Dear design office,

We build printing terminals for offices and need an impact dot matrix printer mechanism to screw into them, 30,000 a year. It prints 80 columns on single sheets, 254 or 216 mm wide and 0.07 to 0.09 mm thick. Users load sheets by hand and must be able to straighten them.

Characters are 5 by 7 dots, at least 2.3 mm high, and our terminal sends 600 dot steps a line. We want 45 full lines a minute, and blank lines skipped at 15 a second. Line pitch is 4.23 mm, within 0.05.

The terminal supplies 24 V, within 10 percent, and all the pulses. The ribbon is inked nylon, 13 mm wide, 0.12 thick and 10 m long; nobody should have to turn it over or rewind it.

There is room for 355 mm across, 200 deep and 125 high, including everything that moves but not the harness. Mass may be 3 kg. Four M4 screws hold it, on a rectangle 302 mm across by 146 deep. The front two are out of reach once it is in, so it has to slide forward onto them. Air in the cabinet reaches 45 °C.

We aim to pay about $60 for each mechanism, so please count the expensive bought parts before anything else. It will be made in a press and moulding shop. Their deburring tumbler takes nothing longer than 200 mm, and assembly is by hand, so every adjustment costs time.

Regards,
Purchasing, terminals

---

**One motor for three jobs**

The mechanism has to move a head across, paper up and a ribbon along. The obvious layout gives each its own motor, two of them reversing under control. At $60 the motors and their drivers are the first things to cut, so I want one small DC motor that only ever turns one way, with everything else taken from it by cams.

For the head that means a lead cam: a barrel with one endless groove that crosses itself. If it returned as slowly as it prints, a line would take 8 + 8 turns. At 615 rpm that is 16/615 min, or 38 lines a minute, which misses 45. So I print in 8 turns of 24 mm lead and return in 5 of 38.4 mm. Thirteen turns give 47 lines a minute. The motor runs at 2050 rpm, geared 12:40, and the head prints at 10.25 × 24 = 246 mm/s.

The groove turns round in a third of a turn at each end, in eight short leads. There the carriage goes from 246 mm/s one way to 394 the other in 33 ms, on average about 20 m/s². If it weighs 0.25 kg, that takes 5 N at the tracer, and more at each step of the lead. The tracer is a hardened blade 10 mm long in a groove 2 mm wide. The grooves cross at 42°, which opens each wall for 2/sin 42° = 3 mm, and the blade bridges that.

The barrel is 28 mm across and 216 long. In steel it would weigh 1.0 kg against 0.18 in acetal, and would take the mechanism from 2.5 kg to about 3.3. Acetal it is, on a steel shaft. From 20 to 45 °C it outgrows the shaft by 98 × 10⁻⁶ × 225 × 25 = 0.55 mm over the 225 mm from its left pin to its far end. So only that pin drives it; the right collar stands 0.6 mm off, and its pin passes through a wider hole. Shims and E-rings outside two bronze bushes take the thrust.

**Seven wires and a flat bar**

Seven 0.3 mm wires at 0.38 pitch print 6 × 0.38 + 0.3 = 2.58 mm high. A plunger coil behind each wire would have to pull across the wire's whole stroke. I use rocking armatures in a ring instead: they pivot at radius 18.2, the core sits at 11.5 and the wire at 3.3, so 0.25 mm at the pole becomes 0.55 at the wire. Pull falls roughly with the square of the gap, so even after the 2.2:1 lever the wire gets about twice the force. The head gap is 0.6 mm, of which ribbon and paper fill about 0.2.

A round platen could feed the paper too, but on a 13.5 mm drum the outer wires would find the surface 0.1 mm further away. I take a fixed hexagon bar, 7.94 mm across flats, hardened and ground on its printing face.

The carriage slides on two ground shafts in three bronze sleeves. The rear shaft sets the head gap. With 2 N at mid span, a 5 mm rod would bend 0.15 mm, a quarter of the gap; 7.94 mm bends 0.02. This shaft and the platen sit in the same two frames with 0.04 mm of play in the direction of the gap. The front shaft's screws run in slots, and the carriage itself sets that shaft before they are tightened.

**Paper and ribbon from the same motor**

Four rubber rollers 13.5 mm across turn by a ten-tooth ratchet: π × 13.5/10 = 4.24 mm a line. An eccentric on the cam shaft faces a sprung feed lever, held back by a latch. A magnet lifts the latch, the lever follows the cam, and its pawl pushes one tooth. The pawl's pivot moves about 7.2 mm and a tooth is 5.0, so it takes one and never two. At its high point the cam lifts the lever off the latch, so the magnet has only the latch and its spring to move. One lever gives 10 lines a second, short of 15. So there is one on each frame, half a turn apart, for 20.

Small holding rollers, geared to the feed rollers, press the paper on. Raising the paper bar opens them through two release levers, and toggle springs hold the bar up or down. Side plates 256 mm apart guide the wide sheet; for the narrow one, two edge guides swing into slits and stand 218 mm apart.

A slower eccentric rocks a lever and a long slide, which pushes the ribbon's ratchet one tooth every 4.5 cam turns. A planet gear drives the left spool directly, or the right one through a further pinion. An eyelet near each ribbon end pulls a fork aside; that frees the planet's holder, which goes round to the other spool. On an 18 mm hub, 10 m of ribbon winds to 43 mm, and the spools are 49.

**What the shop can make**

Frames, plates and levers are stamped from four gauges of steel, 0.61 to 1.52 mm, and mostly zinc plated. A cast tub would put the gears and levers on machined bosses; here cold-headed studs are riveted into plain holes. The feed levers and latches are case-hardened. Seven sheets are too long for the tumbler: the board plate, the ribbon plate, the two paper guides, the writing ledge, the paper bar's lever and the ribbon slide. With their edges as cut they could cut a hand that loads paper or changes the ribbon, so the edges of all seven are brushed before the sheets are plated or blackened.

Gears, ratchets and ribbon rollers are moulded in acetal, with backlash in the gears and draft on the reduction gear's long hub. The motor pinion is glass-filled nylon, to outlast a jam. The head's plastic parts are glass-filled PBT. The carrier and the head's radiator are aluminium die castings; the yoke is pressed from iron powder and ground over its poles. The lead cam is turned, because a groove that crosses itself all round a barrel will not leave a simple mould. Shafts come from stock bar. Motor with tachogenerator, coils, ruby tip guide, light barrier, bushes, cables and fasteners are bought.

**Building it**

Studs go into the sheets first. The head is built in two halves: ring and armatures lie in the upturned cover, and the body comes down on them before the cover's screw goes in. Paper unit, ledge, lead cam, platen, board plate and carriage are set against frame A, the shafts go through, and frame B closes the box. Then come the cam's shims, motor, gears, line feed and board, and last the ribbon unit, which is built on its own plate. Four settings remain: cam end play, front shaft, head gap and motor speed, which is set to 2050 rpm. The board's parts that regulate and set the speed aren't in the model yet.

**Against the brief**

- 80 columns: met, within the 184 mm that the head covers at even speed. They stand 2.3 mm apart, closer than ten to the inch.
- Character height: met, 2.58 mm against 2.3.
- 45 lines a minute: 47 at 2050 rpm; that the motor holds this at 21.6 V is to be tested.
- 15 blank lines a second: 20 by the cams at 2050 rpm; the latches' rebound is to be tested.
- Line pitch: 4.24 mm by the rollers' size. Paper that bends round them can add up to π × 0.09/10 = 0.03 mm, which leaves little of the 0.05, and the rubber gives at the nip, so the pitch is to be tested.
- Both paper widths, loading and straightening: met by the sizes: 256 mm between the guides for 254, 218 for 216, and the raised bar opens the rollers by about 0.4 mm; thin paper is to be tested.
- 600 steps: one lasts at most 184/600/246 s = 1.25 ms at 2050 rpm. I estimate that a wire is back in 1.0 to 1.1 ms at 24 V, so the margin is thin and needs a bench test.
- 24 V within 10 percent: not yet met for the head at the top end. Above about 26 V a wire needs 1.2 ms or more. At 2250 rpm a step would last only 1.14 ms, too short by 0.06 or more, so the motor is set to 2050, which makes a step 1.14 × 2250/2050 = 1.25 ms and still gives 47 lines a minute and 20 blank ones a second. That leaves 0.05 ms at most. If the bench shows that a wire needs longer than 1.25 ms at 26.4 V, the terminal must limit the current. Motor, board and magnets are to be tested at both limits.
- Ribbon: its length fits, and it reverses by itself; the ribbon pawl's hold on its hooked tooth is to be tested.
- Size: met, 322 × 181 mm, and 109 high with the bar raised (94 lowered), in a room of 355 × 200 × 125.
- Mass: met, about 2.5 kg of the 3 allowed.
- Mounting: met; the rear holes are 2 × 151 = 302 mm apart, and the front feet have open slots that take screws 146 mm ahead of them.
- 45 °C: not shown for the cam's growth. It leaves 0.05 mm of the 0.6, which a barrel 2 °C warmer than the air, or the parts' tolerances, would use up, so the right collar must stand further off; the head's and board's heat is to be tested.
- Price: not costed. The expensive bought parts are one motor with tachogenerator, nine coils, one ruby tip guide, one light barrier and two flexible cables; quotes for them are needed before release. The single motor, stamped frames and riveted studs serve it.

Known weak spots: a full column draws 7 × 24/20 = 8.4 A, so the head's common has three wires of its own. At 26.4 V it is 9.2 A; whether the terminal can supply that is still to be asked of the buyer. The armatures have no rebound damper; if they bounce on the bench, the cover's pockets need one. The head cable's rolling loop is worked out only on paper, and must be run on a moving carriage first. The motor's radio noise must be measured in the finished terminal. Brushing the seven long sheets adds hand work to each mechanism.

design.py (build123d, millimetres) builds the pieces and their assembly, and ends with product, the parts list, where each made piece names the folder of its shop programs. Part 1 of 4:

FILE: design.py
"""Impact dot matrix printer mechanism: 80 columns, seven wires, lead cam drive, friction feed, two-spool ribbon."""
from math import acos, atan, atan2, cos, degrees, dist, pi, radians, sin, tan

from build123d import *


def polar(r, angle, at=(0, 0)):
    return at[0] + r * cos(radians(angle)), at[1] + r * sin(radians(angle))


def bearing(a, b):
    return degrees(atan2(b[1] - a[1], b[0] - a[0]))


def offset_from(a, b):
    return b[0] - a[0], b[1] - a[1]


def apex(a, from_a, b, from_b, hand):
    """The point at two distances from a and b, left (1) or right (-1) of the line between them."""
    d = dist(a, b)
    return polar(from_a, bearing(a, b) + hand * degrees(acos((from_a**2 + d**2 - from_b**2) / (2 * from_a * d))), a)


# Sheet gauges, pivots and screws
THICK, THIN, LIGHT, FOIL = 1.52, 1.21, 0.91, 0.61
PIVOT, SMALL_PIVOT, PLAY = 4, 3, 0.1
GEAR_BORE, ROLLER_BORE = PIVOT + PLAY, SMALL_PIVOT + PLAY  # moulded, 0.2 or more clear of their studs
M3, M3_CLEAR, M2, M2_CLEAR = 3, 3.4, 2, 2.4
TAP_DEPTH, DRILL_DEPTH = 8, 10
NECKS = {M3: 1.3, M2: 0.8}  # height of the extruded collar at a thread in sheet
HOOK_HOLE = 1.6
POST_D, SHORT_POST, LONG_POST = 3, 6, 10
RINGS = {2.3: (6, 0.6), 3.2: (7, 0.6), 4: (9, 0.7), 5: (11, 0.7)}  # DIN 6799, groove: outside, thickness
LIGHT_SPRING, MAIN_SPRING, FEED_SPRING = 14, 25, 35  # fitted lengths
HUB_D, HUB_TAIL, HUB_HEAD, HUB_OUT, HUB_BODY = 7, 5.5, 0.6, 1.1, 6.9  # the long hub of the feed levers and the cam lever
HUB_L = HUB_BODY + THICK + HUB_HEAD
LEFT, RIGHT = SIDES = -1, 1

# Frames; the places on them are (y, z)
INNER = 142
OUTER = INNER + THICK
FRONT, REAR, FRAME_LOW, FRAME_HIGH = -2, 149, 36.5, 88
FOOT_X, FOOT_END, FOOT_SCREW_X = 158, 160, 151
EAR_ROOT, EAR_Z = (66, 92), 38
WIRE_GATE, GATE_TOP = (17, 45), 14
MOTOR, CAM, FEED, PLATEN = (22, 19), (90, 18), (119, 35), (110.9, 59)
SHAFT_A, SHAFT_B, UPPER_TIE, LOWER_TIE = (100, 44), (72, 29), (121, 54), (138, 20)
LEVER, LATCH, DETENT, BAIL = (119, 8), (110, 66.5), (107.5, 47), (133, 84)
PLATE_SCREW, MAGNET_SCREW, CLIP_SCREW, STOP_PIN = (2.5, 29.5), (112, 81), (39, 20.5), (134.5, 56)
MOTOR_SCREWS = [(MOTOR[0], MOTOR[1] + way * 10) for way in SIDES]
BAR_LARGE, BAR_SMALL, ROD = 7.938, 6.35, 5  # 5/16 and 1/4 inch bright bar
PLATEN_GROUND = BAR_LARGE / 2 - 0.1  # from its axis to the ground face
PLATEN_FACE = PLATEN[0] - PLATEN_GROUND
SPIGOT_HOLE, SPIGOT_PLAY, SPIGOT_L, PLATEN_KEY, WASHER_T = 5, 0.04, 1.2, 8.5, 0.5  # the bars that set the head's gap sit in the frames
SPIGOT_D = SPIGOT_HOLE - SPIGOT_PLAY
CAM_BUSH, FEED_BUSH = (5, 9, 5, 13), (4, 8, 4, 12)  # ISO 2795: bore, outside, length, flange
BUSH_FLANGE, BUSH_PRESS = 2, 0.03
BOARD_Z, BOARD_TAB = 6.3, (58, 68)
TAB_END, TAB_PIN = OUTER + 4, (OUTER + 0.96, 61)  # a spring pin in each tab draws the frame onto the board plate's shoulder

# Gear train on frame A; distances run outward from the frame
MODULE, BACKLASH, FACE = 0.75, 0.15, 3
PINION, REDUCTION_TEETH, IDLER_TEETH, CAM_TEETH, RIBBON_CAM_TEETH = 12, 40, 26, 40, 54
GEAR_OUT, ECCENTRIC_END, RIBBON_GEAR_OUT = 3.5, 14.5, 15
REDUCTION = MOTOR[0] + MODULE * (PINION + REDUCTION_TEETH) / 2, MOTOR[1]
IDLER = apex(REDUCTION, MODULE * (REDUCTION_TEETH + IDLER_TEETH) / 2, CAM, MODULE * (IDLER_TEETH + CAM_TEETH) / 2, 1)
MOTOR_D, MOTOR_L, MOTOR_BOSS, MOTOR_SHAFT, MOTOR_PIN = 32, 62, 10, 3, 8.5
CAM_PIN_OUT = 8.5
CAM_END_PLAY, SHIM_D, SHIM_T, CAM_GROOVE_W = 0.05, 10, 0.5, 0.74  # DIN 988 shims and DIN 6799 rings outside the bushes
SHIM_X = INNER - BUSH_FLANGE + CAM_BUSH[2] + CAM_END_PLAY / 2
CAM_GROOVE = SHIM_X + SHIM_T + RINGS[4][1] - CAM_GROOVE_W / 2

# Lead cam: 2050 rpm at the motor give 615 rpm here and 246 mm/s at the head
HEAD_X = PAPER_X = -6.5
LASH = 0.18  # in printing, the tracer trails the groove's middle by its play
BARREL_X = HEAD_X + LASH
BARREL_D, BARREL_L, COLLAR_D, COLLAR_BORE, COLLAR_L = 28, 216, 25, 20, 18
GROWTH = 0.6  # room for the barrel to grow in the warm
BARREL_PINS = [(3, -(BARREL_L + COLLAR_L) / 2), (4.5, (BARREL_L + COLLAR_L) / 2 + GROWTH)]  # hole, place: the left pin drives, the right one passes clear
LEAD, PRINT_TURNS, RETURN_TURNS = 24, 8, 5
RETURN_LEAD = LEAD * PRINT_TURNS / RETURN_TURNS
GROOVE_W, GROOVE_DEEP, TURN_STEPS, TURN_STEP = 2, 2, 8, 1 / 24
TURNING = TURN_STEPS * TURN_STEP
TURN_ROUND = [(TURN_STEP, LEAD - (k + 1) * (LEAD + RETURN_LEAD) / (TURN_STEPS + 1)) for k in range(TURN_STEPS)]
GROOVE = [(PRINT_TURNS - TURNING, LEAD), *TURN_ROUND, (RETURN_TURNS - TURNING, -RETURN_LEAD), *TURN_ROUND[::-1]]  # turns, lead
LINE = (PRINT_TURNS - TURNING) * LEAD  # at even speed: 80 columns take 182.4
TRAVEL = LINE + 2 * sum(turns * lead for turns, lead in TURN_ROUND if lead > 0)
PAD_ANGLE = 35  # from the cam's axis to the feed levers' pads
GROOVE_START = TURNING * 180 + 180 - PAD_ANGLE, -LINE / 2  # angle, place along the axis
PRINT_SLANT, RETURN_SLANT = (degrees(atan(lead / pi / (BARREL_D - GROOVE_DEEP))) for lead in (LEAD, -RETURN_LEAD))

# Carrier, from the cam's axis
BASE_Z, BASE_T, BASE_FRONT, BASE_REAR, TRACER_TOP = 15.5, 3.5, -23.8, 12, 26  # the base ends short of the holding rollers
BUSH_A, BUSH_B, BUSH_L, BUSH_X = (BAR_LARGE + 0.03, 9.525), (BAR_SMALL + 0.05, 7.938), 6.35, 12  # inch sintered sleeves: bore, outside
SEAT_X, SEAT_Y, SEAT_Z = 11.5, 1, 38.5
FLAG_SCREWS, FLAG_FOLD = [(way * 11.5, -19.5) for way in SIDES], BASE_FRONT - PLAY
BLADE_T, BLADE_NOSE, BLADE_L, BLADE_ROOT, SADDLE_R = 1.5, 0.5, 10, -1, BARREL_D / 2
SADDLE, BLADE_TIP = BARREL_D / 2 - GROOVE_DEEP + 0.35 - BASE_Z, -4.1  # the blade's foot in the middle and at the ends
TRACER_D = BLADE_L + 0.5
STEM_D, STEM_L, STEM_GROOVE = ROD - 0.04, 12.4, TRACER_TOP - BASE_Z + 0.5

# Head, from the radiator's face toward the viewer
HEAD_Y, HEAD_D, HEAD_GAP, GAP_SETTING = 81, 42, 0.6, 0.8
TIP = HEAD_Y - PLATEN_FACE + HEAD_GAP
RADIATOR_T, YOKE_BASE, POLE_Z, COVER_T = 5.5, 9, 18, 5.5
POLES = [90 + k * 360 / 7 for k in range(7)]
CORE_R, CORE_D, LUG_R, LUG_W, FULCRUM_R, HEEL_R = 11.5, 4.5, 16.5, 10, 18.2, 20
RING_R, RING_CORD, RING_GROOVE = 18.75, 1.5, 2.15  # the O-ring bears behind the fulcrum, and helps the wire back
NOSE_D, NOSE_END, GUIDE_D, GUIDE_T, GUIDE_FLAT, JEWEL_D = 11, 3.9, 9, 1.5, 0.4, 4.2
NOSE_WINDOW_W, NOSE_WINDOWS = 2.5, [(-23, -14.5, 1.2), (-10.5, -3.5, 2.4)]  # from, to, distance from the axis
SPRING_SEAT, MIDDLE_GUIDE, FRONT_GUIDE = 12, (7.4, -1, 1.2), (6, -13, 1.2)  # diameter, seat, thickness: no wire stands free over more than 12
WIRE_D, WIRE_L, WIRE_R, DOT_PITCH, WIRE_HEAD, WIRE_SPRING = 0.3, 44, 3.3, 0.38, (0.75, 0.18), 6.25
ARMATURE_W, ARMATURE_TILT, ARMATURE_ROOM = 6, 2.1, 1.5
WIRES = [((*polar(WIRE_R, a), POLE_Z + 0.5), (0, row * DOT_PITCH, TIP)) for a, row in zip(POLES, (3, 2, 0, -2, -3, -1, 1))]  # head, tip
YOKE_SCREWS = [polar(16, 270 + way * 360 / 7) for way in SIDES]
NOSE_SCREWS, NOSE_FLANGE = [(0, way * 8.2) for way in SIDES], 2
RIBBON_GUIDE_Z, RIBBON_GUIDE_SCREWS = -18, [(way * 11, 4.5) for way in SIDES]
FLEX_T, FLEX_W, FLEX_NOTCH, TONGUE_END = 0.25, 14, 6, 33

# Paper path for 254 wide paper: ten teeth on a 13.5 roller feed 4.24 a line
GUIDE_HALF, NARROW_HALF = 128, 109.3
FEED_TEETH, HOLD_TEETH, NIP = 18, 12, 200
FEED_D, HOLD_D, ROLLER_W = MODULE * FEED_TEETH, MODULE * HOLD_TEETH, 10
HOLD = polar((FEED_D + HOLD_D) / 2, NIP, FEED)
ROLLER_XS = -92, -72, 72, 92
FRONT_LEAN, TAB_L = 15, 4
INNER_GUIDE = dict(radius=5.3, lean=15, rear=43, front=19, rear_tabs=(10, 36), front_tab=14, slit=(25, 47))
OUTER_GUIDE = dict(radius=7.1, lean=22, rear=46, front=14, rear_tabs=(20, 36), front_tab=7, slit=(28, 42))
ROLLER_GEAR_X, ROLLER_PIN = 128.5, 6
NIP_ROOM = 0.25  # the springs bend the roller shafts together, and the teeth must not bottom
RELEASE_X = 138.3
TIE_GROOVES = [PAPER_X + way * (GUIDE_HALF + LIGHT + 0.45) for way in SIDES]
RELEASE_GROOVES = [way * (RELEASE_X + x) for way in SIDES for x in (-0.45, THICK + 0.45)]
RELEASE_HOOK = 113, 21.5
RELEASE_POST = polar(MAIN_SPRING, -30, RELEASE_HOOK)

# Ledge and paper bar
LEDGE_FOOT, LEDGE_LEAN, LEDGE_H, LEDGE_SPAN = (109, 64.8), 12, 23.5, (-125, 112)
BAR, BAR_D, BAR_END, BAIL_LIFT, STOP_R = (110, 88.7), 4, INNER - 0.4, 50, 9
BAIL_STOP = polar(STOP_R, 180, BAIL)
CHEEK_X, PIVOT_L = 138.5, 41  # a shim outside each cheek keeps the holding lever's lobes on the release levers
PIVOT_GROOVES = 20.3, *[INNER - THICK - NARROW_HALF - side * PAPER_X for side in SIDES]  # an edge guide parked, and at each edge of 216 wide paper
BAR_GROOVE = CHEEK_X + THIN + 0.4
TOGGLE_HOLE = polar(17, 220, BAIL)  # it passes the stop post 10 degrees before the bar is up
TOGGLE_WIRE, TOGGLE_R, TOGGLE_EYE, TOGGLE_LEG, TOGGLE_COILS, TOGGLE_PITCH, TOGGLE_HOOK = 0.6, 2.5, 1.55, 8.4, 3, 0.62, (1, 1.2)  # hook: radius, straight

# Line feed, on both frames
ECCENTRIC_D, THROW, OVERLIFT = 19, 4, 0.5  # at its high point the cam lifts the lever off the latch
RATCHET_TEETH, RATCHET_D, RATCHET_ROOT, RATCHET_OUT, RATCHET_W, RATCHET_PHASE = 10, 16, 13.5, 3, 9, 276
LEVER_OUT, DETENT_OUT, LATCH_OUT, LATCH_LIFT = HUB_OUT + HUB_BODY, 4, 1, 6
PAWL = LEVER[0] + 17, LEVER[1] + 17
PAWL_HOOK, LEVER_HOOK, FEED_HOOK = (136, 18.5), (122.5, 14.8), (144.5, 13)
FEED_POST = polar(FEED_SPRING, 90, FEED_HOOK)
DETENT_HOOK = 105.5, 40.2
DETENT_POST = polar(LIGHT_SPRING, 212, DETENT_HOOK)
LATCH_HOOK_Y, LATCH_WEB, LATCH_FLAT = 103, 6, 5.48
LATCH_STOP = LATCH[0] + 17, LATCH[1] - LATCH_FLAT - POST_D / 2  # the control lever lies on this post while the feed lever is away
MAGNET_Y, MAGNET_OUT, MAGNET_TOP, CORE_L = 121, 6, 89, 13.9
LATCH_HOOKS = MAGNET_TOP + THIN, LATCH[1] + LATCH_WEB  # the latch spring is hooked over the bracket and under the control lever's back
LATCH_SPRING = LATCH_HOOKS[0] - LATCH_HOOKS[1]

# Turning shafts: bar, journal, shoulder, end, and cross holes (diameter, x)
CAM_SHAFT = (BAR_LARGE, CAM_BUSH[0] - 0.03, INNER - BUSH_FLANGE - 3 * PLAY, OUTER + ECCENTRIC_END + 0.3,
             [*[(2, side * (OUTER + CAM_PIN_OUT)) for side in SIDES], *[(3, BARREL_X + x) for _, x in BARREL_PINS]])
FEED_SHAFT = (BAR_SMALL, FEED_BUSH[0] - 0.03, INNER - BUSH_FLANGE - PLAY, OUTER + RATCHET_OUT + RATCHET_W + 0.5,
              [(2, ROLLER_GEAR_X + ROLLER_PIN), *[(1.5, side * (OUTER + RATCHET_OUT + RATCHET_W / 2)) for side in SIDES]])
HOLDING_SHAFT = ROD, SMALL_PIVOT - PLAY, RELEASE_X - 2 * PLAY, RELEASE_X + THICK + 0.5, [(1.5, ROLLER_GEAR_X + ROLLER_PIN)]

# Ribbon drive; the places are (x, y)
PLATE_TOP = FRAME_LOW + THICK
DECK = PLATE_TOP + THICK
LEVER_Z, GEAR_Z, RIBBON_RATCHET_Z, SLIDE_Z, RIBBON_DETENT_Z, SPOOL_Z = DECK + 0.7, 42, 45.5, 47.2, 48.7, 51
CRANK_Z = PLATE_TOP + HUB_OUT + HUB_HEAD
JOIN_X, JOIN_SCREW, JOIN_TABS = 63.5, (-14, 31), (-18, -10)
LANCE_X, LANCE_ROOT = 84, 34
SPOOLS = {LEFT: (-33, 4), RIGHT: (33, 4)}
SPOOL_D, SPOOL_H, SPOOL_WALL, SPOOL_HUB, DRIVE_R, RIBBON_W = 49, 16, 1.2, 18, 6, 13
SPOOL_TEETH, FIXED_TEETH, BRAKE_SEAT, BRAKE_L, RING_GATE = 40, 16, 2, 5, 7.6
SUN = polar(MODULE * (SPOOL_TEETH + 3 * PINION) / 2, 12, SPOOLS[LEFT])
PLANET = polar(MODULE * PINION, bearing(SUN, SPOOLS[LEFT]), SUN)
FIXED_PINION = apex(SUN, MODULE * (3 * PINION + FIXED_TEETH) / 2, SPOOLS[RIGHT], MODULE * (FIXED_TEETH + SPOOL_TEETH) / 2, -1)
RIBBON_TEETH, RIBBON_RATCHET_D, RIBBON_RATCHET_ROOT, RIBBON_PHASE = 12, 20, 17.5, 91
SUN_SEAT = GEAR_Z - PLAY - LEVER_Z - THIN  # the planet holder's collar, on which the sun rides
RIBBON_PAWL, RIBBON_DETENT, CRANK = (-25, 24), (-10, 28.5), (-137, 59)
RIBBON_ECCENTRIC_D, RIBBON_THROW, CRANK_RANGE, SLIDE_RANGE = 13, 1.7, (-3, 15), (-1.5, 8.5)
PLANET_GRIP, WAVE_H = FACE - 0.2, 0.55  # the planet and its wave washer under the rivet's head, which passes under the detent's tab
OUTER_POSTS, INNER_POSTS = ({side: (side * x, y) for side in SIDES} for x, y in ((146, 39), (74, 36)))
POSTS = [OUTER_POSTS[LEFT], INNER_POSTS[LEFT], INNER_POSTS[RIGHT], OUTER_POSTS[RIGHT]]
ROLLER_Z, ROLLER_H, GUIDE_ROLLER, TENSION_ROLLER = 48.5, 19, (6, 9.5), (8, 12.5)  # body, flange
TENSION_ARM, TENSION_SWING, TENSION_STOP_R, TENSION_HOOK = 34, 12, 21, (29, -5)
TENSION_ANGLE = {LEFT: 193, RIGHT: -13}
TENSION_POSTS, TENSION_STOPS = ({side: polar(r, TENSION_ANGLE[side], SPOOLS[side]) for side in SIDES} for r in (TENSION_ARM, TENSION_STOP_R))
TENSION_TAB = 50, -14, 43.5
FORKS, FORK_STOPS, FORK_SWING = {LEFT: (-22, 35), RIGHT: (-2, 35)}, {LEFT: (-40, 27), RIGHT: (16, 28)}, 4.5
FORK_X, FORK_Y, FORK_SLOT = 70.5, 21, 1.4
FORK_HOOKS = {side: polar(LIGHT_SPRING, 90, TENSION_STOPS[side]) for side in SIDES}
SLIDE_POST, SLIDE_HOOK = (-122, 41), (-97, 41)
RIBBON_PAWL_HOOK, RIBBON_PAWL_ANCHOR, RIBBON_DETENT_HOOK = (-25, 30.5), (-11.5, 34.5), (4.3, 20.3)

# Board, cable holder and detector
BOARD_X, BOARD_Y, BOARD_T, BOARD_SCREWS = (73, 139), (-4, 56), 1.6, [(79, 51), (133, 51)]
SOCKET, DETECTOR, DETECTOR_SCREW = (116, 6), (-103.5, CAM[0] + FLAG_FOLD - 1.5 * LIGHT), (-103.5, 54)
TRANSISTOR, TRANSISTOR_LEGS, TAB_T, MICA_T = (100, 60), 17, 1.3, 0.1  # its screw
PIN_PITCH, HARNESS_AT, MOTOR_AT, DETECTOR_AT, MAGNETS_AT = 2.54, (132, 40), (76.5, 26), (76.5, 40), (132, 14.5)  # first pins
HOLDER, HOLDER_H, HOLDER_SCREW_X, HOLDER_PEG_X = (-2, -12), 17, -5.3, 9.5
HOLDER_SCREW, HOLDER_PEG = ((HOLDER[0] + x, HOLDER[1]) for x in (HOLDER_SCREW_X, HOLDER_PEG_X))

BOTTOM = Align.CENTER, Align.CENTER, Align.MIN
TOP = Align.CENTER, Align.CENTER, Align.MAX


# Features that many pieces share


def outline(*corners, radius=0.8, origin=(0, 0), mode=Mode.ADD):
    """Sketches a polygon with round corners; a corner's third number is its own radius."""
    if sum(a[0] * b[1] - a[1] * b[0] for a, b in zip(corners, corners[1:] + corners[:1])) < 0:
        corners = corners[::-1]
    with BuildLine() as line:
        FilletPolyline([offset_from(origin, c) for c in corners], radius=[c[2] if c[2:] else radius for c in corners], close=True)
    make_face(line.edges(), mode=mode)


def holes(d, *places, origin=(0, 0)):
    with Locations([offset_from(origin, place) for place in places]):
        Circle(d / 2, mode=Mode.SUBTRACT)


def arc_slot(r, start, sweep_angle, width):
    SlotArc(Edge.make_circle(r, Plane.XY, *sorted((start, start + sweep_angle))), width, mode=Mode.SUBTRACT)


def fold(plane, a, b, angle, t, radius=None):
    """Bends the sheet that stands on plane along its edge a-b (metal on the right); returns the plane of the flange."""
    radius = radius or t
    start, end, up = plane.from_local_coords(a), plane.from_local_coords(b), plane.z_dir
    axis = Axis(start + up * (t + radius if angle > 0 else -radius), end - start)
    add(Solid.revolve(Face(Wire.make_polygon([start, end, end + up * t, start + up * t])), abs(angle), axis if angle > 0 else axis.reverse()))
    foot = Vertex(start - axis.direction * (start - plane.origin).dot(axis.direction))
    return Plane(foot.rotate(axis, angle).center(), x_dir=axis.direction, z_dir=up.rotate(axis, angle))


def turned(*profile, mode=Mode.ADD):
    """Revolves a profile of (diameter, z) about z."""
    with BuildSketch(Plane.XZ) as section:
        Polygon([(d / 2, z) for d, z in profile], align=None)
    revolve(section.sketch, Axis.Z, mode=mode)


def disc(d, low, high, at=(0, 0), mode=Mode.ADD):
    with Locations((*at, low)):
        Cylinder(d / 2, high - low, align=BOTTOM, mode=mode)


def ring_groove(d, z, width=0.7):
    """Cuts the groove of a DIN 6799 ring round z."""
    turned((d, z - width / 2), (12, z - width / 2), (12, z + width / 2), (d, z + width / 2), mode=Mode.SUBTRACT)


def cross_hole(d, z):
    with Locations((0, 0, z)):
        Cylinder(d / 2, 40, rotation=(0, 90, 0), mode=Mode.SUBTRACT)


def tapped_end(z, way):
    """A blind M3 thread that goes in from the face at z."""
    steps = (0, 0), (M3, 0), (M3, TAP_DEPTH), (2.5, TAP_DEPTH), (2.5, DRILL_DEPTH), (0, DRILL_DEPTH + 0.75)
    turned(*[(d, z + way * deep) for d, deep in steps], mode=Mode.SUBTRACT)


def tapped_neck(d, face):
    """Extrudes a collar from the sheet's face, round its origin, and taps it through."""
    with Locations(face):
        Cylinder((d + THICK) / 2, NECKS[d], align=BOTTOM)
        with Locations((0, 0, NECKS[d])):
            Cylinder(d / 2, NECKS[d] + THICK, align=TOP, mode=Mode.SUBTRACT)

def gear_teeth(teeth, low, high, backlash=BACKLASH, sunk=0):
    """Extrudes a 20 degree involute gear with a tooth on +x; sunk lowers its tips and roots."""
    pitch = MODULE * teeth / 2
    base, root, tip = pitch * cos(radians(20)), pitch - 1.25 * MODULE - sunk, pitch + MODULE - sunk
    half = degrees((pi * MODULE - backlash) / 4 / pitch + tan(radians(20)) - radians(20))
    start = max(base, root)
    flank = [(r, half - degrees(tan(acos(base / r)) - acos(base / r))) for r in (start, (start + tip) / 2, tip)]
    rise, fall = ([polar(r, way * side) for r, side in flank] for way in SIDES)
    step, foot = 360 / teeth, flank[0][1]
    gap = [fall[0], polar(root, foot + 1), polar(root, step - foot - 1), polar(start, step - foot)]
    with BuildLine() as tooth:
        ThreePointArc(rise)
        Line(rise[-1], fall[-1])
        ThreePointArc(fall)
        Polyline(gap if root < base else gap[::3])
    with BuildSketch(Plane.XY.offset(low)) as wheel:
        make_face([edge.rotate(Axis.Z, k * step) for k in range(teeth) for edge in tooth.edges()])
    extrude(wheel.sketch, high - low)


def ratchet_teeth(teeth, d, root, low, high, phase=0):
    """Extrudes a ratchet with hooked teeth that is pushed clockwise, with a tooth's face at phase from +x."""
    with BuildSketch(Plane.XY.offset(low)) as wheel:
        Polygon([polar(r / 2, phase + k * 360 / teeth + hook) for k in range(teeth) for r, hook in ((d, -2), (d, 2), (root, -4))], align=None)
    extrude(wheel.sketch, high - low)


# Frame


def side_frame(side):
    """Frame B with its outside toward +x; frame A is its mirror image, with holes of its own."""
    web, root = Plane.YZ, 2 * THICK
    edge = FOOT_X - INNER
    feet = [(FRONT, WIRE_GATE[0]), (WIRE_GATE[1], 114)] if side == RIGHT else [(FRONT, 114)]
    gate = [(WIRE_GATE[0], root, 0), (WIRE_GATE[0], GATE_TOP, 2), (WIRE_GATE[1], GATE_TOP, 2), (WIRE_GATE[1], root, 0)] if side == RIGHT else []
    with BuildPart() as frame:
        with BuildSketch(web):
            outline((FRONT, root, 0), *gate, (REAR, root, 0), (REAR, 45, 5), (141, FRAME_HIGH, 3), (110, FRAME_HIGH, 3), (104, 82, 3),
                    (104, 55, 3), (95, 49, 3), (95, 35, 1.4), (EAR_ROOT[1], 35, 1.4), (EAR_ROOT[1], EAR_Z, 0), (EAR_ROOT[0], EAR_Z, 0),
                    (EAR_ROOT[0], FRAME_LOW, 0.8), (FRONT, FRAME_LOW, 2))
            holes(CAM_BUSH[1], CAM)
            holes(FEED_BUSH[1], FEED)
            holes(M3_CLEAR, UPPER_TIE, LOWER_TIE, BAIL, PLATE_SCREW)
            holes(SPIGOT_HOLE, SHAFT_A)
            with Locations(SHAFT_B):  # the carrier sets shaft B's distance from shaft A, before the screws are tightened
                SlotCenterToCenter(0.8, M3 + 0.2, rotation=bearing(SHAFT_B, SHAFT_A), mode=Mode.SUBTRACT)
            holes(3.6, BAIL_STOP)
            holes(M3, LEVER, LATCH)
            holes(2, STOP_PIN, LATCH_STOP, FEED_POST, RELEASE_POST)
            with Locations((sum(BOARD_TAB) / 2, BOARD_Z + THICK / 2)):
                RectangleRounded(BOARD_TAB[1] - BOARD_TAB[0] + 0.3, THICK + 0.15, 0.3, mode=Mode.SUBTRACT)
            if side == LEFT:
                holes(MOTOR_BOSS + 0.1, MOTOR)
                holes(M3_CLEAR, *MOTOR_SCREWS)
                holes(M3, REDUCTION, IDLER)
                with Locations((PLATEN_FACE + (PLATEN_GROUND + BAR_LARGE / 2) / 2, PLATEN[1])):
                    RectangleRounded(PLATEN_GROUND + BAR_LARGE / 2 + SPIGOT_PLAY, PLATEN_KEY + PLAY, 2, mode=Mode.SUBTRACT)
            else:
                holes(SPIGOT_HOLE, PLATEN)
                holes(M3, DETENT)
                holes(2, DETENT_POST)
        extrude(amount=THICK)
        for at in [MAGNET_SCREW] if side == LEFT else [MAGNET_SCREW, CLIP_SCREW]:
            tapped_neck(M3, Plane((0, *at), z_dir=(-1, 0, 0)))
        for start, end in feet + [(127, REAR)]:
            fold(web, (end, root), (start, root), 90, THICK)
        with BuildSketch():
            slot = FOOT_SCREW_X - INNER
            notch = [(root, WIRE_GATE[1], 0), (7, WIRE_GATE[1], 1.5), (7, WIRE_GATE[0], 1.5), (root, WIRE_GATE[0], 0)] if side == RIGHT else []
            outline((root, FRONT, 0), (slot - 2.5, FRONT, 1.2), (slot - 2.5, 9, 2.4), (slot + 2.5, 9, 2.4), (slot + 2.5, FRONT, 1.2),
                    (edge, FRONT, 1.5), (edge, 114, 2), (root, 114, 0), *notch)
            outline((root, 127, 0), (edge, 127, 2), (edge, FOOT_END, 2), (root, FOOT_END, 2))
            holes(4.5, (slot, 152))
        extrude(amount=THICK)
        # The ear steps out to carry the ribbon round its rear edge, and leans in again; frame A has a window in it
        (start, end), front, window = EAR_ROOT, 46, (70.5, 87.5)
        slope = fold(web, (start, EAR_Z), (end, EAR_Z), 25, THICK)
        with BuildSketch(slope):
            outline((start, 0), (end, 0), (end, 11.9), (start, 11.9), radius=0)
            if side == LEFT:
                outline((window[0], 4.5, 2), (window[1], 4.5, 2), (window[1], 12), (window[0], 12), radius=0, mode=Mode.SUBTRACT)
        extrude(amount=THICK)
        for low, high in [(start, window[0]), (window[1], end)] if side == LEFT else [EAR_ROOT]:
            ear = fold(slope, (low, 11.9), (high, 11.9), -25, THICK)
        with BuildSketch(ear):
            outline((start, 0), (end, 0), (end, 16), (front, 16), (front, 1.6, 3), (start, 1.6, 1), radius=0)
            if side == LEFT:
                outline((window[0], -1), (window[1], -1), (window[1], 10, 2), (window[0], 10, 2), radius=0, mode=Mode.SUBTRACT)
        extrude(amount=THICK)
        for root, angle, length in ((16, -35, 5.2), (5.2, 27, 13)):
            ear = fold(ear, (front, root), (end, root), angle, THICK)
            with BuildSketch(ear):
                outline((front, 0, 0), (end, 0, 0), (end, length), (front, length), radius=0 if angle < 0 else 2.5)
                if angle > 0:
                    holes(M3_CLEAR, (61, 7.5), (86, 7.5))
            extrude(amount=THICK)
    return frame.part


def make_frame_a():
    return mirror(side_frame(LEFT), Plane.YZ)


def make_frame_b():
    return side_frame(RIGHT)


def make_board_plate():
    front, rear, rib = 46, 70, 130
    with BuildPart() as plate:
        with BuildSketch():
            half = [(INNER, front, 2), (INNER, BOARD_TAB[0], 0), (TAB_END, BOARD_TAB[0]), (TAB_END, BOARD_TAB[1]), (INNER, BOARD_TAB[1], 0), (INNER, rear, 0)]
            outline(*half, *[(-x, *rest) for x, *rest in half[::-1]], (-80, front, 2), (-72, 55, 2), (62, 55, 2), (70, front, 2))
            holes(2, *[(side * TAB_PIN[0], TAB_PIN[1]) for side in SIDES])
        extrude(amount=THICK)
        for at in BOARD_SCREWS:
            tapped_neck(M3, Plane((*at, THICK)))
        for at in (DETECTOR_SCREW, TRANSISTOR):
            tapped_neck(M3, Plane(at, z_dir=(0, 0, -1)))
        with BuildSketch(fold(Plane.XY, (-rib, rear), (rib, rear), 90, THICK)):
            outline((-rib, 0, 0), (rib, 0, 0), (rib, 6, 2), (-rib, 6, 2))
        extrude(amount=THICK)
    return plate.part


def make_platen():
    """The wires strike its face on +y. That face and the one behind it key it in frame A; a screw draws its spigot into frame B."""
    end, shoulder = INNER + SPIGOT_L, INNER - 2 * PLAY
    with BuildPart() as platen:
        with BuildSketch():
            RegularPolygon(BAR_LARGE / 2, 6, major_radius=False)
        extrude(amount=end, both=True)
        turned((0, -end), (PLATEN_KEY - 0.6, -end), (PLATEN_KEY, 0.3 - end), (PLATEN_KEY, -shoulder), (12, -shoulder), (12, INNER), (SPIGOT_D, INNER),
               (SPIGOT_D, end - 0.3), (SPIGOT_D - 0.6, end), (0, end), mode=Mode.INTERSECT)
        split(bisect_by=Plane.XZ.offset(-PLATEN_GROUND))
        tapped_end(end, -1)
    return platen.part


def cross_shaft(d, grooves=()):
    """Bright bar from frame to frame, tapped at both ends."""
    with BuildPart() as shaft:
        Cylinder(d / 2, 2 * INNER)
        chamfer(shaft.edges().filter_by(GeomType.CIRCLE), 0.3)
        for side in SIDES:
            tapped_end(side * INNER, -side)
        for z in grooves:
            ring_groove(5, z, 0.9)
    return shaft.part


def make_carrier_shaft_a():
    with BuildPart() as shaft:
        add(journalled_shaft(BAR_LARGE, SPIGOT_D, INNER, INNER + SPIGOT_L, []))
        for side in SIDES:
            tapped_end(side * (INNER + SPIGOT_L), -side)
    return shaft.part


def make_carrier_shaft_b():
    return cross_shaft(BAR_SMALL)


def make_guide_shaft():
    return cross_shaft(BAR_SMALL, TIE_GROOVES + RELEASE_GROOVES)


# Studs: each stands on z = 0 and is riveted over below its sheet


def stud(*steps, sheet=THICK, tail=3, groove=None):
    """steps: (diameter, top) from the sheet upward; groove: (diameter, underside) for an E-ring or a spring's hook."""
    profile, z = [(0, -sheet - 0.6), (tail + 1.2, -sheet - 0.6), (tail + 1.2, -sheet), (tail - 0.05, -sheet), (tail - 0.05, 0)], 0
    for d, top in steps:
        profile += [(d, z), (d, top)]
        z = top
    with BuildPart() as pin:
        turned(*profile, (0, z))
        chamfer(pin.edges().filter_by(GeomType.CIRCLE).sort_by(Axis.Z)[-1], 0.25)
        if groove:
            ring_groove(groove[0], groove[1] + 0.3)
    return pin.part


def pivot_stud(low, high, shoulder=6):
    """Carries a lever or gear from low to high, under an E-ring."""
    return stud((shoulder, low - PLAY), (PIVOT - PLAY, high + 1.8), groove=(3.2, high + PLAY))


def make_lever_stud():
    top = HUB_OUT + HUB_L
    return stud((6, HUB_OUT - PLAY), (PIVOT - 0.06, top + 1.8), groove=(3.2, top + PLAY))


def make_lever_hub():
    """Riveted into a lever, it keeps that from rocking on its stud"""
    tail, head = HUB_TAIL - 0.05, HUB_TAIL + 1
    with BuildPart() as hub:
        turned((PIVOT, 0), (HUB_D, 0), (HUB_D, HUB_BODY), (tail, HUB_BODY), (tail, HUB_BODY + THICK), (head, HUB_BODY + THICK), (head, HUB_L), (PIVOT, HUB_L))
    return hub.part


def make_latch_stud():
    return pivot_stud(LATCH_OUT, LEVER_OUT + 1.4)


def make_detent_stud():
    return pivot_stud(DETENT_OUT, DETENT_OUT + THICK)


def make_gear_stud():
    return pivot_stud(GEAR_OUT, RIBBON_GEAR_OUT + FACE)


def make_fork_stud():
    return pivot_stud(LEVER_Z - DECK, LEVER_Z - DECK + THIN)


def make_sun_stud():
    return pivot_stud(LEVER_Z - DECK, RIBBON_DETENT_Z + 1.3 - DECK, shoulder=7)


def make_pinion_stud():
    return pivot_stud(GEAR_Z - DECK, GEAR_Z + FACE - DECK)


def make_ribbon_detent_stud():
    low = RIBBON_DETENT_Z - DECK
    return stud((4, low - PLAY), (SMALL_PIVOT - 1.5 * PLAY, low + THIN + 1.8), tail=2.5, groove=(2.3, low + THIN + PLAY))


def roller_post(base, seat, sheet):
    top = ROLLER_Z + ROLLER_H - base
    return stud((5, seat - PLAY - base), (SMALL_PIVOT - 1.5 * PLAY, top + 2), sheet=sheet, groove=(2.3, top + PLAY))


def make_roller_post():
    return roller_post(PLATE_TOP, SLIDE_Z, THICK)


def make_tension_post():
    return roller_post(LEVER_Z + THIN, ROLLER_Z, THIN)


def make_spindle():
    ring = GEAR_Z + BRAKE_SEAT + BRAKE_L + 0.8 - DECK
    return stud((7.5, LEVER_Z - PLAY - DECK), (6 - PLAY, GEAR_Z - DECK), (PIVOT - PLAY, SPOOL_Z + SPOOL_H + 1 - DECK), groove=(3.2, ring))


def make_stop_pin():
    return stud((POST_D, 14), tail=2)


def spring_post(length):
    return stud((POST_D, length), tail=2, groove=(2.4, length - 1.8))


def make_short_post():
    return spring_post(SHORT_POST)


def make_long_post():
    return spring_post(LONG_POST)


def shoulder_rivet(grip, sheet):
    return stud((PIVOT - PLAY, grip), (6, grip + 0.7), sheet=sheet)


def make_pawl_rivet():
    return shoulder_rivet(THICK + 2 * PLAY, THICK)


def make_ribbon_pawl_rivet():
    return shoulder_rivet(THIN + 2 * PLAY, THIN)


def make_planet_rivet():
    return shoulder_rivet(PLANET_GRIP, THIN)


def make_magnet_core():
    return stud((4, CORE_L), sheet=THIN)


# Drive


def make_motor_pinion():
    with BuildPart() as gear:
        gear_teeth(PINION, GEAR_OUT - 0.5, GEAR_OUT + FACE + 0.2)
        disc(8, GEAR_OUT + FACE + 0.2, MOTOR_PIN + 2)
        disc(MOTOR_SHAFT + PLAY, 0, 12, mode=Mode.SUBTRACT)
        cross_hole(1.5, MOTOR_PIN)
    return gear.part


def make_reduction_gear():
    with BuildPart() as gear:
        gear_teeth(REDUCTION_TEETH, GEAR_OUT, GEAR_OUT + FACE)
        turned((0, GEAR_OUT + FACE), (11, GEAR_OUT + FACE), (10.6, RIBBON_GEAR_OUT - 1), (0, RIBBON_GEAR_OUT - 1))
        gear_teeth(PINION, RIBBON_GEAR_OUT - 1, RIBBON_GEAR_OUT + FACE)
        disc(GEAR_BORE, 0, 20, mode=Mode.SUBTRACT)
    return gear.part


def make_idler():
    with BuildPart() as gear:
        gear_teeth(IDLER_TEETH, GEAR_OUT, GEAR_OUT + FACE)
        disc(8, GEAR_OUT + FACE, GEAR_OUT + FACE + 0.9)
        disc(GEAR_BORE, 0, 20, mode=Mode.SUBTRACT)
    return gear.part


def make_ribbon_cam_gear():
    low = GEAR_OUT + FACE + 1
    with BuildPart() as gear:
        gear_teeth(RIBBON_CAM_TEETH, RIBBON_GEAR_OUT, RIBBON_GEAR_OUT + FACE)
        disc(RIBBON_ECCENTRIC_D, low, RIBBON_GEAR_OUT, at=(RIBBON_THROW, 0))
        with BuildSketch(Plane.XY.offset(RIBBON_GEAR_OUT + FACE)):
            Circle(17)
            Circle(5, mode=Mode.SUBTRACT)
        extrude(amount=-1, mode=Mode.SUBTRACT)
        with BuildSketch(Plane.XY.offset(low)):
            SlotArc(CenterArc((0, 0), 4.7, -40, 80, mode=Mode.PRIVATE), 1.8)
        extrude(amount=RIBBON_GEAR_OUT - low, taper=0.6, mode=Mode.SUBTRACT)
        disc(GEAR_BORE, 0, 20, mode=Mode.SUBTRACT)
    return gear.part


def feed_eccentric(geared):
    """The line feed cam, high toward +x, cored out; its pin can be driven right through, beside the lever's track."""
    low = GEAR_OUT + FACE
    with BuildPart() as cam:
        if geared:
            gear_teeth(CAM_TEETH, GEAR_OUT, low)
        disc(ECCENTRIC_D, low, ECCENTRIC_END, at=(THROW, 0))
        with BuildSketch(Plane.XY.offset(ECCENTRIC_END)) as crescent:
            with Locations((THROW, 0)):
                Circle(ECCENTRIC_D / 2 - 1.7)
            Circle(4.2, mode=Mode.SUBTRACT)
            with Locations((-7, 0)):
                Rectangle(10, ECCENTRIC_D, mode=Mode.SUBTRACT)
            fillet(crescent.vertices().group_by(Axis.X)[0], 0.6)
        extrude(amount=low + (0 if geared else 2) - ECCENTRIC_END, taper=1, mode=Mode.SUBTRACT)
        disc(CAM_BUSH[0] + PLAY, 0, 20, mode=Mode.SUBTRACT)
        cross_hole(2, CAM_PIN_OUT)
    return cam.part


def make_cam_gear():
    return feed_eccentric(geared=True)


def make_feed_cam():
    return feed_eccentric(geared=False)


def journalled_shaft(d, journal, shoulder, end, pins):
    half = [(d, shoulder - 0.3), (d - 0.6, shoulder), (journal, shoulder), (journal, end - 0.3), (journal - 0.6, end), (0, end)]
    with BuildPart() as shaft:
        turned(*[(d, -z) for d, z in half[::-1]], *half)
        for pin, z in pins:
            cross_hole(pin, z)
    return shaft.part


def make_cam_shaft():
    with BuildPart() as shaft:
        add(journalled_shaft(*CAM_SHAFT))
        for side in SIDES:
            ring_groove(4, side * CAM_GROOVE, CAM_GROOVE_W)
    return shaft.part


def make_lead_cam():
    """One endless, greased groove that crosses itself, and turns round in eight short leads at each end."""
    floor = BARREL_D / 2 - GROOVE_DEEP
    with BuildPart() as cam:
        Cylinder(BARREL_D / 2, BARREL_L)
        Cylinder(floor, BARREL_L, mode=Mode.SUBTRACT)
        angle, z = GROOVE_START
        for turns, lead in GROOVE:
            for turn in [turns % 1] + [1] * int(turns):
                place = Pos(0, 0, z) * Rot(0, 0, angle) * Rot(0 if lead > 0 else 180, 0, 0)
                with BuildSketch(place * Plane.XZ.location, mode=Mode.PRIVATE) as section:
                    with Locations((floor + GROOVE_DEEP / 2, 0)):
                        Rectangle(2 * GROOVE_DEEP, GROOVE_W)
                helix = Edge.make_helix(abs(lead), abs(lead) * turn, BARREL_D / 2, lefthand=lead < 0)
                sweep(section.sketch, place * helix, is_frenet=True, mode=Mode.SUBTRACT)
                angle, z = angle + 360 * turn, z + lead * turn
        Cylinder(floor, BARREL_L)
        Cylinder(COLLAR_BORE / 2 - 0.03, BARREL_L + 2 * COLLAR_L)
        Cylinder(4, 2 * INNER, mode=Mode.SUBTRACT)
        for d, z in BARREL_PINS:
            cross_hole(d, z)
    return cam.part


def make_cam_collar():
    with BuildPart() as collar:
        Cylinder(COLLAR_D / 2, COLLAR_L)
        chamfer(collar.edges().filter_by(GeomType.CIRCLE), 0.4)
        Cylinder(COLLAR_BORE / 2, COLLAR_L, mode=Mode.SUBTRACT)
        cross_hole(3, 0)
    return collar.part


# Carrier and head


def carrier_casting():
    """Die-cast upright from a parting on top of its base; the origin lies on the cam's axis."""
    deck = BASE_Z + BASE_T
    with BuildPart() as carrier:
        with BuildSketch(Plane.XY.offset(BASE_Z)):
            with Locations((0, SHAFT_B[0] - CAM[0])):
                RectangleRounded(6.8, 11.2, 1.5)
        extrude(amount=-10.2, taper=1.5)
        Cylinder(BARREL_D / 2 + 1.2, 10, rotation=(0, 90, 0), mode=Mode.SUBTRACT)
        with BuildSketch(Plane.XY.offset(deck)):
            outline((-15.7, BASE_FRONT), (15.7, BASE_FRONT), (15.7, BASE_REAR), (-15.7, BASE_REAR), radius=1.5)
        extrude(amount=-BASE_T, taper=2)
        with BuildSketch(Plane.XY.offset(deck)):
            with Locations([(side * BUSH_X, 8.8) for side in SIDES]):
                RectangleRounded(6.8, 15.6, 1.5)
        extrude(amount=13.2, taper=1.5)
        for side in SIDES:
            with Locations((side * SEAT_X, SEAT_Y, deck)):
                Cone(3.8, 3.2, SEAT_Z - deck, align=BOTTOM)
        with Locations((0, 0, deck)):
            Cone(4.8, 4.5, TRACER_TOP - deck, align=BOTTOM)
    return carrier.part

def make_carrier():
    with BuildPart() as carrier:
        add(carrier_casting())
        with BuildSketch(Plane.YZ):
            with Locations(offset_from(CAM, SHAFT_A)):
                Circle(BUSH_A[1] / 2)
            with Locations(offset_from(CAM, SHAFT_B)):
                Circle(BUSH_B[1] / 2)
        extrude(amount=20, both=True, mode=Mode.SUBTRACT)
        disc(ROD, 0, TRACER_TOP, mode=Mode.SUBTRACT)
        for side, place in zip(SIDES, FLAG_SCREWS):
            disc(M3, SEAT_Z - TAP_DEPTH, SEAT_Z, at=(side * SEAT_X, SEAT_Y), mode=Mode.SUBTRACT)
            disc(2.5, SEAT_Z - DRILL_DEPTH, SEAT_Z, at=(side * SEAT_X, SEAT_Y), mode=Mode.SUBTRACT)
            with Locations((side * SEAT_X, SEAT_Y, SEAT_Z - DRILL_DEPTH)):
                Cone(0, 1.25, 0.75, align=TOP, mode=Mode.SUBTRACT)
            disc(M2, BASE_Z, BASE_Z + BASE_T, at=place, mode=Mode.SUBTRACT)
    return carrier.part

def make_tracer():
    """A boat-shaped blade with a hollow foot, twice as long as a crossing of the groove; the origin is the top of its collar."""
    nose = (BLADE_L - BLADE_NOSE) / 2
    with BuildPart() as tracer:
        with BuildSketch(Plane.XY.offset(BLADE_TIP)):
            with BuildLine():
                for way in SIDES:
                    x, y = way * BLADE_NOSE / 2, way * nose
                    ThreePointArc((x, -y), (way * BLADE_T / 2, 0), (x, y))
                    ThreePointArc((x, y), (0, way * BLADE_L / 2), (-x, y))
            make_face()
        extrude(amount=BLADE_ROOT - BLADE_TIP)
        with Locations((0, 0, SADDLE - SADDLE_R)):
            Cylinder(SADDLE_R, BLADE_L, rotation=(0, 90, 0), mode=Mode.SUBTRACT)
        turned((0, BLADE_ROOT), (TRACER_D, BLADE_ROOT), (TRACER_D, 0), (STEM_D, 0), (STEM_D, STEM_L - 0.3), (STEM_D - 0.6, STEM_L), (0, STEM_L))
        ring_groove(4, STEM_GROOVE, 0.9)
    return tracer.part


def make_reset_flag():
    with BuildPart() as flag:
        with BuildSketch():
            outline((-15, FLAG_FOLD), (15, FLAG_FOLD), (15, -15.5), (-15, -15.5), radius=1.5)
            holes(M2_CLEAR, *FLAG_SCREWS)
        extrude(amount=LIGHT)
        with BuildSketch(fold(Plane.XY, (5, FLAG_FOLD), (-5, FLAG_FOLD), -90, LIGHT)):
            outline((-5, 0, 0), (5, 0, 0), (5, 22.5), (-5, 22.5))
        extrude(amount=LIGHT)
    return flag.part


def make_head_holder():
    """The slots in its arms set the head's gap."""
    plate, seat = Plane.XY.offset(-THICK), CAM[1] + SEAT_Z - PLATEN[1]
    edge, reach = seat - THICK, -RIBBON_GUIDE_Z - 4 * THICK + 0.04
    with BuildPart() as holder:
        with BuildSketch(plate):
            outline((-16.5, edge, 0), (-17, -13, 3), (-8, -18, 6), (8, -18, 6), (17, -13, 3), (16.5, edge, 0), (7, edge, 0), (7, -12, 3), (-7, -12, 3), (-7, edge, 0))
            holes(M3_CLEAR, *YOKE_SCREWS)
        extrude(amount=THICK)
        for (low, high), screw in zip(((-16.5, -7), (7, 16.5)), RIBBON_GUIDE_SCREWS):
            arm = fold(plate, (low, edge), (high, edge), -90, THICK)
            with BuildSketch(arm):
                outline((low, 0), (high, 0), (high, reach), (low, reach), radius=0)
                with Locations((SEAT_X * low / abs(low), CAM[0] + SEAT_Y - HEAD_Y - 2 * THICK)):
                    SlotCenterToCenter(2 * GAP_SETTING, M3_CLEAR, rotation=90, mode=Mode.SUBTRACT)
            extrude(amount=THICK)
            with BuildSketch(fold(arm, (low, reach), (high, reach), 90, THICK)):
                outline((low, 0, 0), (high, 0, 0), (high, 7.5, 2), (low, 7.5, 2))
            extrude(amount=THICK)
            tapped_neck(M2, Plane((*screw, -reach - 3 * THICK)))
    return holder.part


def make_radiator():
    with BuildPart() as radiator:
        turned((NOSE_D + 0.8, 0), (HEAD_D - 1.4, 0), (HEAD_D - 0.4, 0.5), (HEAD_D, RADIATOR_T), (NOSE_D + 0.1, RADIATOR_T))
        with BuildSketch():
            with Locations(YOKE_SCREWS):
                Circle(M3_CLEAR / 2)
            with Locations(NOSE_SCREWS):
                Circle(M2 / 2)
        extrude(amount=RADIATOR_T, mode=Mode.SUBTRACT)
    return radiator.part


def make_yoke():
    """Each lug has a notch under its armature's tail; the notch's edge is the fulcrum."""
    with BuildPart() as yoke:
        with BuildSketch(Plane.XY.offset(RADIATOR_T)):
            with PolarLocations(LUG_R + 2.5, 7, POLES[0]):
                Rectangle(5, LUG_W)
            Circle(HEAD_D / 2 - 0.3, mode=Mode.INTERSECT)
            with PolarLocations(CORE_R, 7, POLES[0]):
                Circle(CORE_D / 2)
        extrude(amount=POLE_Z - RADIATOR_T)
        with BuildSketch(Plane.XY.offset(POLE_Z)):
            with PolarLocations(FULCRUM_R + 2.5, 7, POLES[0]):
                Rectangle(5, ARMATURE_W + 0.6)
        extrude(amount=-1, mode=Mode.SUBTRACT)
        disc(HEAD_D - 3.5, RADIATOR_T, YOKE_BASE)
        disc(GUIDE_D + PLAY, 0, YOKE_BASE, mode=Mode.SUBTRACT)
        for place in YOKE_SCREWS:
            disc(M3, 0, YOKE_BASE, at=place, mode=Mode.SUBTRACT)
    return yoke.part


def make_armature():
    """It rocks about the origin, and reaches in along -x."""
    tip, core, heel, half = WIRE_R - 0.7 - FULCRUM_R, CORE_R - FULCRUM_R, HEEL_R - FULCRUM_R, ARMATURE_W / 2
    with BuildPart() as armature:
        with BuildSketch():
            outline((heel, -half), (heel, half), (core - 1.5, half, 2), (tip, 0.7), (tip, -0.7), (core - 1.5, -half, 2), radius=0.5)
        extrude(amount=LIGHT)
    return armature.part


def make_head_cover():
    """Its pockets guide the armatures and stop them; its teeth key it between the yoke's lugs, and its tongue holds the flexible cable."""
    inner, outer = (2 * RING_R + way * (RING_CORD + 0.4) for way in SIDES)
    with BuildSketch() as pocket:
        outline((0.15, -3.15), (0.15, 3.15), (-10.1, 3.15), (-16, 1.25), (-16, -1.25), (-10.1, -3.15), radius=0)
    with BuildPart() as cover:
        turned((0, 0), (HEAD_D, 0), (HEAD_D - 0.2, COVER_T - 0.6), (HEAD_D - 1.4, COVER_T), (HEAD_D - 4, COVER_T), (HEAD_D - 4.2, 3.8), (12.2, 3.8),
               (12, COVER_T - 0.5), (8.2, COVER_T - 0.5), (8, 3.3), (0, 3.3))
        with BuildSketch():
            Circle(HEAD_D / 2)
            holes(outer, (0, 0))
            with PolarLocations(HEEL_R, 7, POLES[0]):
                Rectangle(6, LUG_W + 2 * PLAY, mode=Mode.SUBTRACT)
            with Locations((0, -HEEL_R)):
                Rectangle(FLEX_W, 6, mode=Mode.SUBTRACT)
        extrude(amount=-2)
        with BuildSketch():
            outline((-FLEX_W / 2, -RING_R, 0), (FLEX_W / 2, -RING_R, 0), (FLEX_W / 2, -TONGUE_END), (-FLEX_W / 2, -TONGUE_END), radius=1.5)
        extrude(amount=1.8)
        with BuildSketch():
            Circle(6)
            with PolarLocations(HEEL_R, 7, POLES[0]):
                add(pocket.sketch)
        extrude(amount=ARMATURE_ROOM, mode=Mode.SUBTRACT)
        turned((inner, 0), (outer, 0), (outer, RING_GROOVE), (inner, RING_GROOVE), mode=Mode.SUBTRACT)
        with BuildSketch(Plane.XY.offset(3.8)):
            with PolarLocations(18, 3, 30):
                RectangleRounded(3.5, 6, 0.8)
        extrude(amount=1.2)
        disc(M2_CLEAR, 0, COVER_T, mode=Mode.SUBTRACT)
    return cover.part


def nose_windows():
    with BuildPart() as windows:
        for low, high, inside in NOSE_WINDOWS:
            with Locations((0, -inside, low)):
                Box(NOSE_WINDOW_W, 30, high - low, align=(Align.CENTER, Align.MAX, Align.MIN))
    return windows.part


def make_nose():
    """Two keyed seats hold the wires' guides, the tip holds the jewel, and a tooth keys the wire guide; the wires are steered in through the windows."""
    seats = [corner for d, z, t in (MIDDLE_GUIDE, FRONT_GUIDE) for corner in ((d, z + t), (d, z), (d - 1, z))]
    with BuildPart() as nose:
        turned((JEWEL_D, TIP), (6.4, TIP), (NOSE_D, -NOSE_FLANGE), (NOSE_D, 0), (NOSE_D - 0.1, NOSE_END), (MIDDLE_GUIDE[0] + 0.15, NOSE_END), *seats,
               (JEWEL_D - 0.6, TIP + 1), (JEWEL_D, TIP + 1))
        with BuildSketch():
            outline((-6.5, -3, 4), (-2.8, -11, 2.4), (2.8, -11, 2.4), (6.5, -3, 4), (6.5, 3, 4), (2.8, 11, 2.4), (-2.8, 11, 2.4), (-6.5, 3, 4))
            holes(NOSE_D - 2, (0, 0))
            holes(M2_CLEAR, *NOSE_SCREWS)
        extrude(amount=-NOSE_FLANGE)
        with BuildSketch(Plane.XY.offset(NOSE_END)):
            Circle((NOSE_D - 0.1) / 2)
            with Locations((0, -GUIDE_D / 2 - PLAY - 1)):
                Rectangle(4, 2, mode=Mode.INTERSECT)
        extrude(amount=GUIDE_T - 0.2)
        for d, z, t in (MIDDLE_GUIDE, FRONT_GUIDE):
            with Locations((0, -d / 2, z)):
                Box(3.8, 2 * GUIDE_FLAT, t, align=BOTTOM)
        add(nose_windows(), mode=Mode.SUBTRACT)
    return nose.part


def wire_at(wire, z):
    head, tip = map(Vector, wire)
    return head + (tip - head) * (head.Z - z) / (head.Z - tip.Z)


def guide_disc(d, z, t, funnel):
    """A hole with a funnel for each wire, and a flat for the nose's key."""
    with BuildPart() as guide:
        disc(d - PLAY, z, z + t)
        with Locations([wire_at(wire, z + t / 2) for wire in WIRES]):
            Cylinder(0.25, t, mode=Mode.SUBTRACT)
            Cone(0.25, funnel / 2, t / 2, align=BOTTOM, mode=Mode.SUBTRACT)
        with Locations((0, -d / 2, z)):
            Box(d, 2 * GUIDE_FLAT + PLAY, t, align=BOTTOM, mode=Mode.SUBTRACT)
    return guide.part


def make_wire_guide():
    """It seats the wires' springs; its post takes the cover's screw, which draws its brim against the yoke's back."""
    low, roof, top = RADIATOR_T - GUIDE_T, SPRING_SEAT - GUIDE_T, POLE_Z + ARMATURE_ROOM - 0.05
    with BuildPart() as guide:
        turned((0, roof), (6.6, roof), (6.8, low), (NOSE_D - 0.1, low), (NOSE_D - 0.1, RADIATOR_T), (GUIDE_D, RADIATOR_T), (GUIDE_D - 0.2, SPRING_SEAT), (4.2, SPRING_SEAT),
               (4.05, top), (1.7, top), (1.7, SPRING_SEAT + 1.5), (0, SPRING_SEAT + 1.5))
        with Locations([wire_at(wire, roof + GUIDE_T / 2) for wire in WIRES]):
            Cylinder(0.25, GUIDE_T, mode=Mode.SUBTRACT)
        with Locations([(0, y, low) for y in (-GUIDE_D / 2 - PLAY / 2 - 1, GUIDE_D / 2 + GUIDE_FLAT + 1)]):  # a flat for the nose's tooth, a lesser one for the gate
            Box(NOSE_D, 2, GUIDE_T, align=BOTTOM, mode=Mode.SUBTRACT)
    return guide.part


def make_middle_guide():
    return guide_disc(*MIDDLE_GUIDE, funnel=1.3)


def make_front_guide():
    return guide_disc(*FRONT_GUIDE, funnel=0.68)


def make_dot_wire():
    d, high = WIRE_HEAD
    with BuildPart() as wire:
        turned((0, 0), (d, 0), (d, -high), (WIRE_D, -high), (WIRE_D, -WIRE_L), (0, -WIRE_L))
    return wire.part


def make_ribbon_guide():
    """A shallow pyramid that lifts the ribbon over the nose; the origin lies on the head holder's tabs."""
    high = RIBBON_GUIDE_Z - TIP

    def pyramid(wall):
        for z, width, height in ((0, 31 - 3 * wall, 17), (2 - wall, 30.8 - 3 * wall, 16.9), (high - wall, 9, 15.5)):
            with BuildSketch(Plane.XY.offset(-z)) as section:
                Rectangle(width, height - 2 * wall)
            yield section.sketch

    with BuildPart() as hollow:
        loft(list(pyramid(1.4)), ruled=True)
        with Locations(RIBBON_GUIDE_SCREWS):
            Cone(3.4, 3.3, high, align=TOP, rotation=(0, 0, 90), mode=Mode.SUBTRACT)
    with BuildPart() as guide:
        loft(list(pyramid(0)), ruled=True)
        add(hollow.part, mode=Mode.SUBTRACT)
        for place in RIBBON_GUIDE_SCREWS:
            disc(4.4, -high, -1.4, at=place, mode=Mode.SUBTRACT)
            disc(M2_CLEAR, -high, 0, at=place, mode=Mode.SUBTRACT)
        with Locations((0, 0, -high)):
            Cone(3.4, 3.5, 2, align=BOTTOM, mode=Mode.SUBTRACT)
    return guide.part
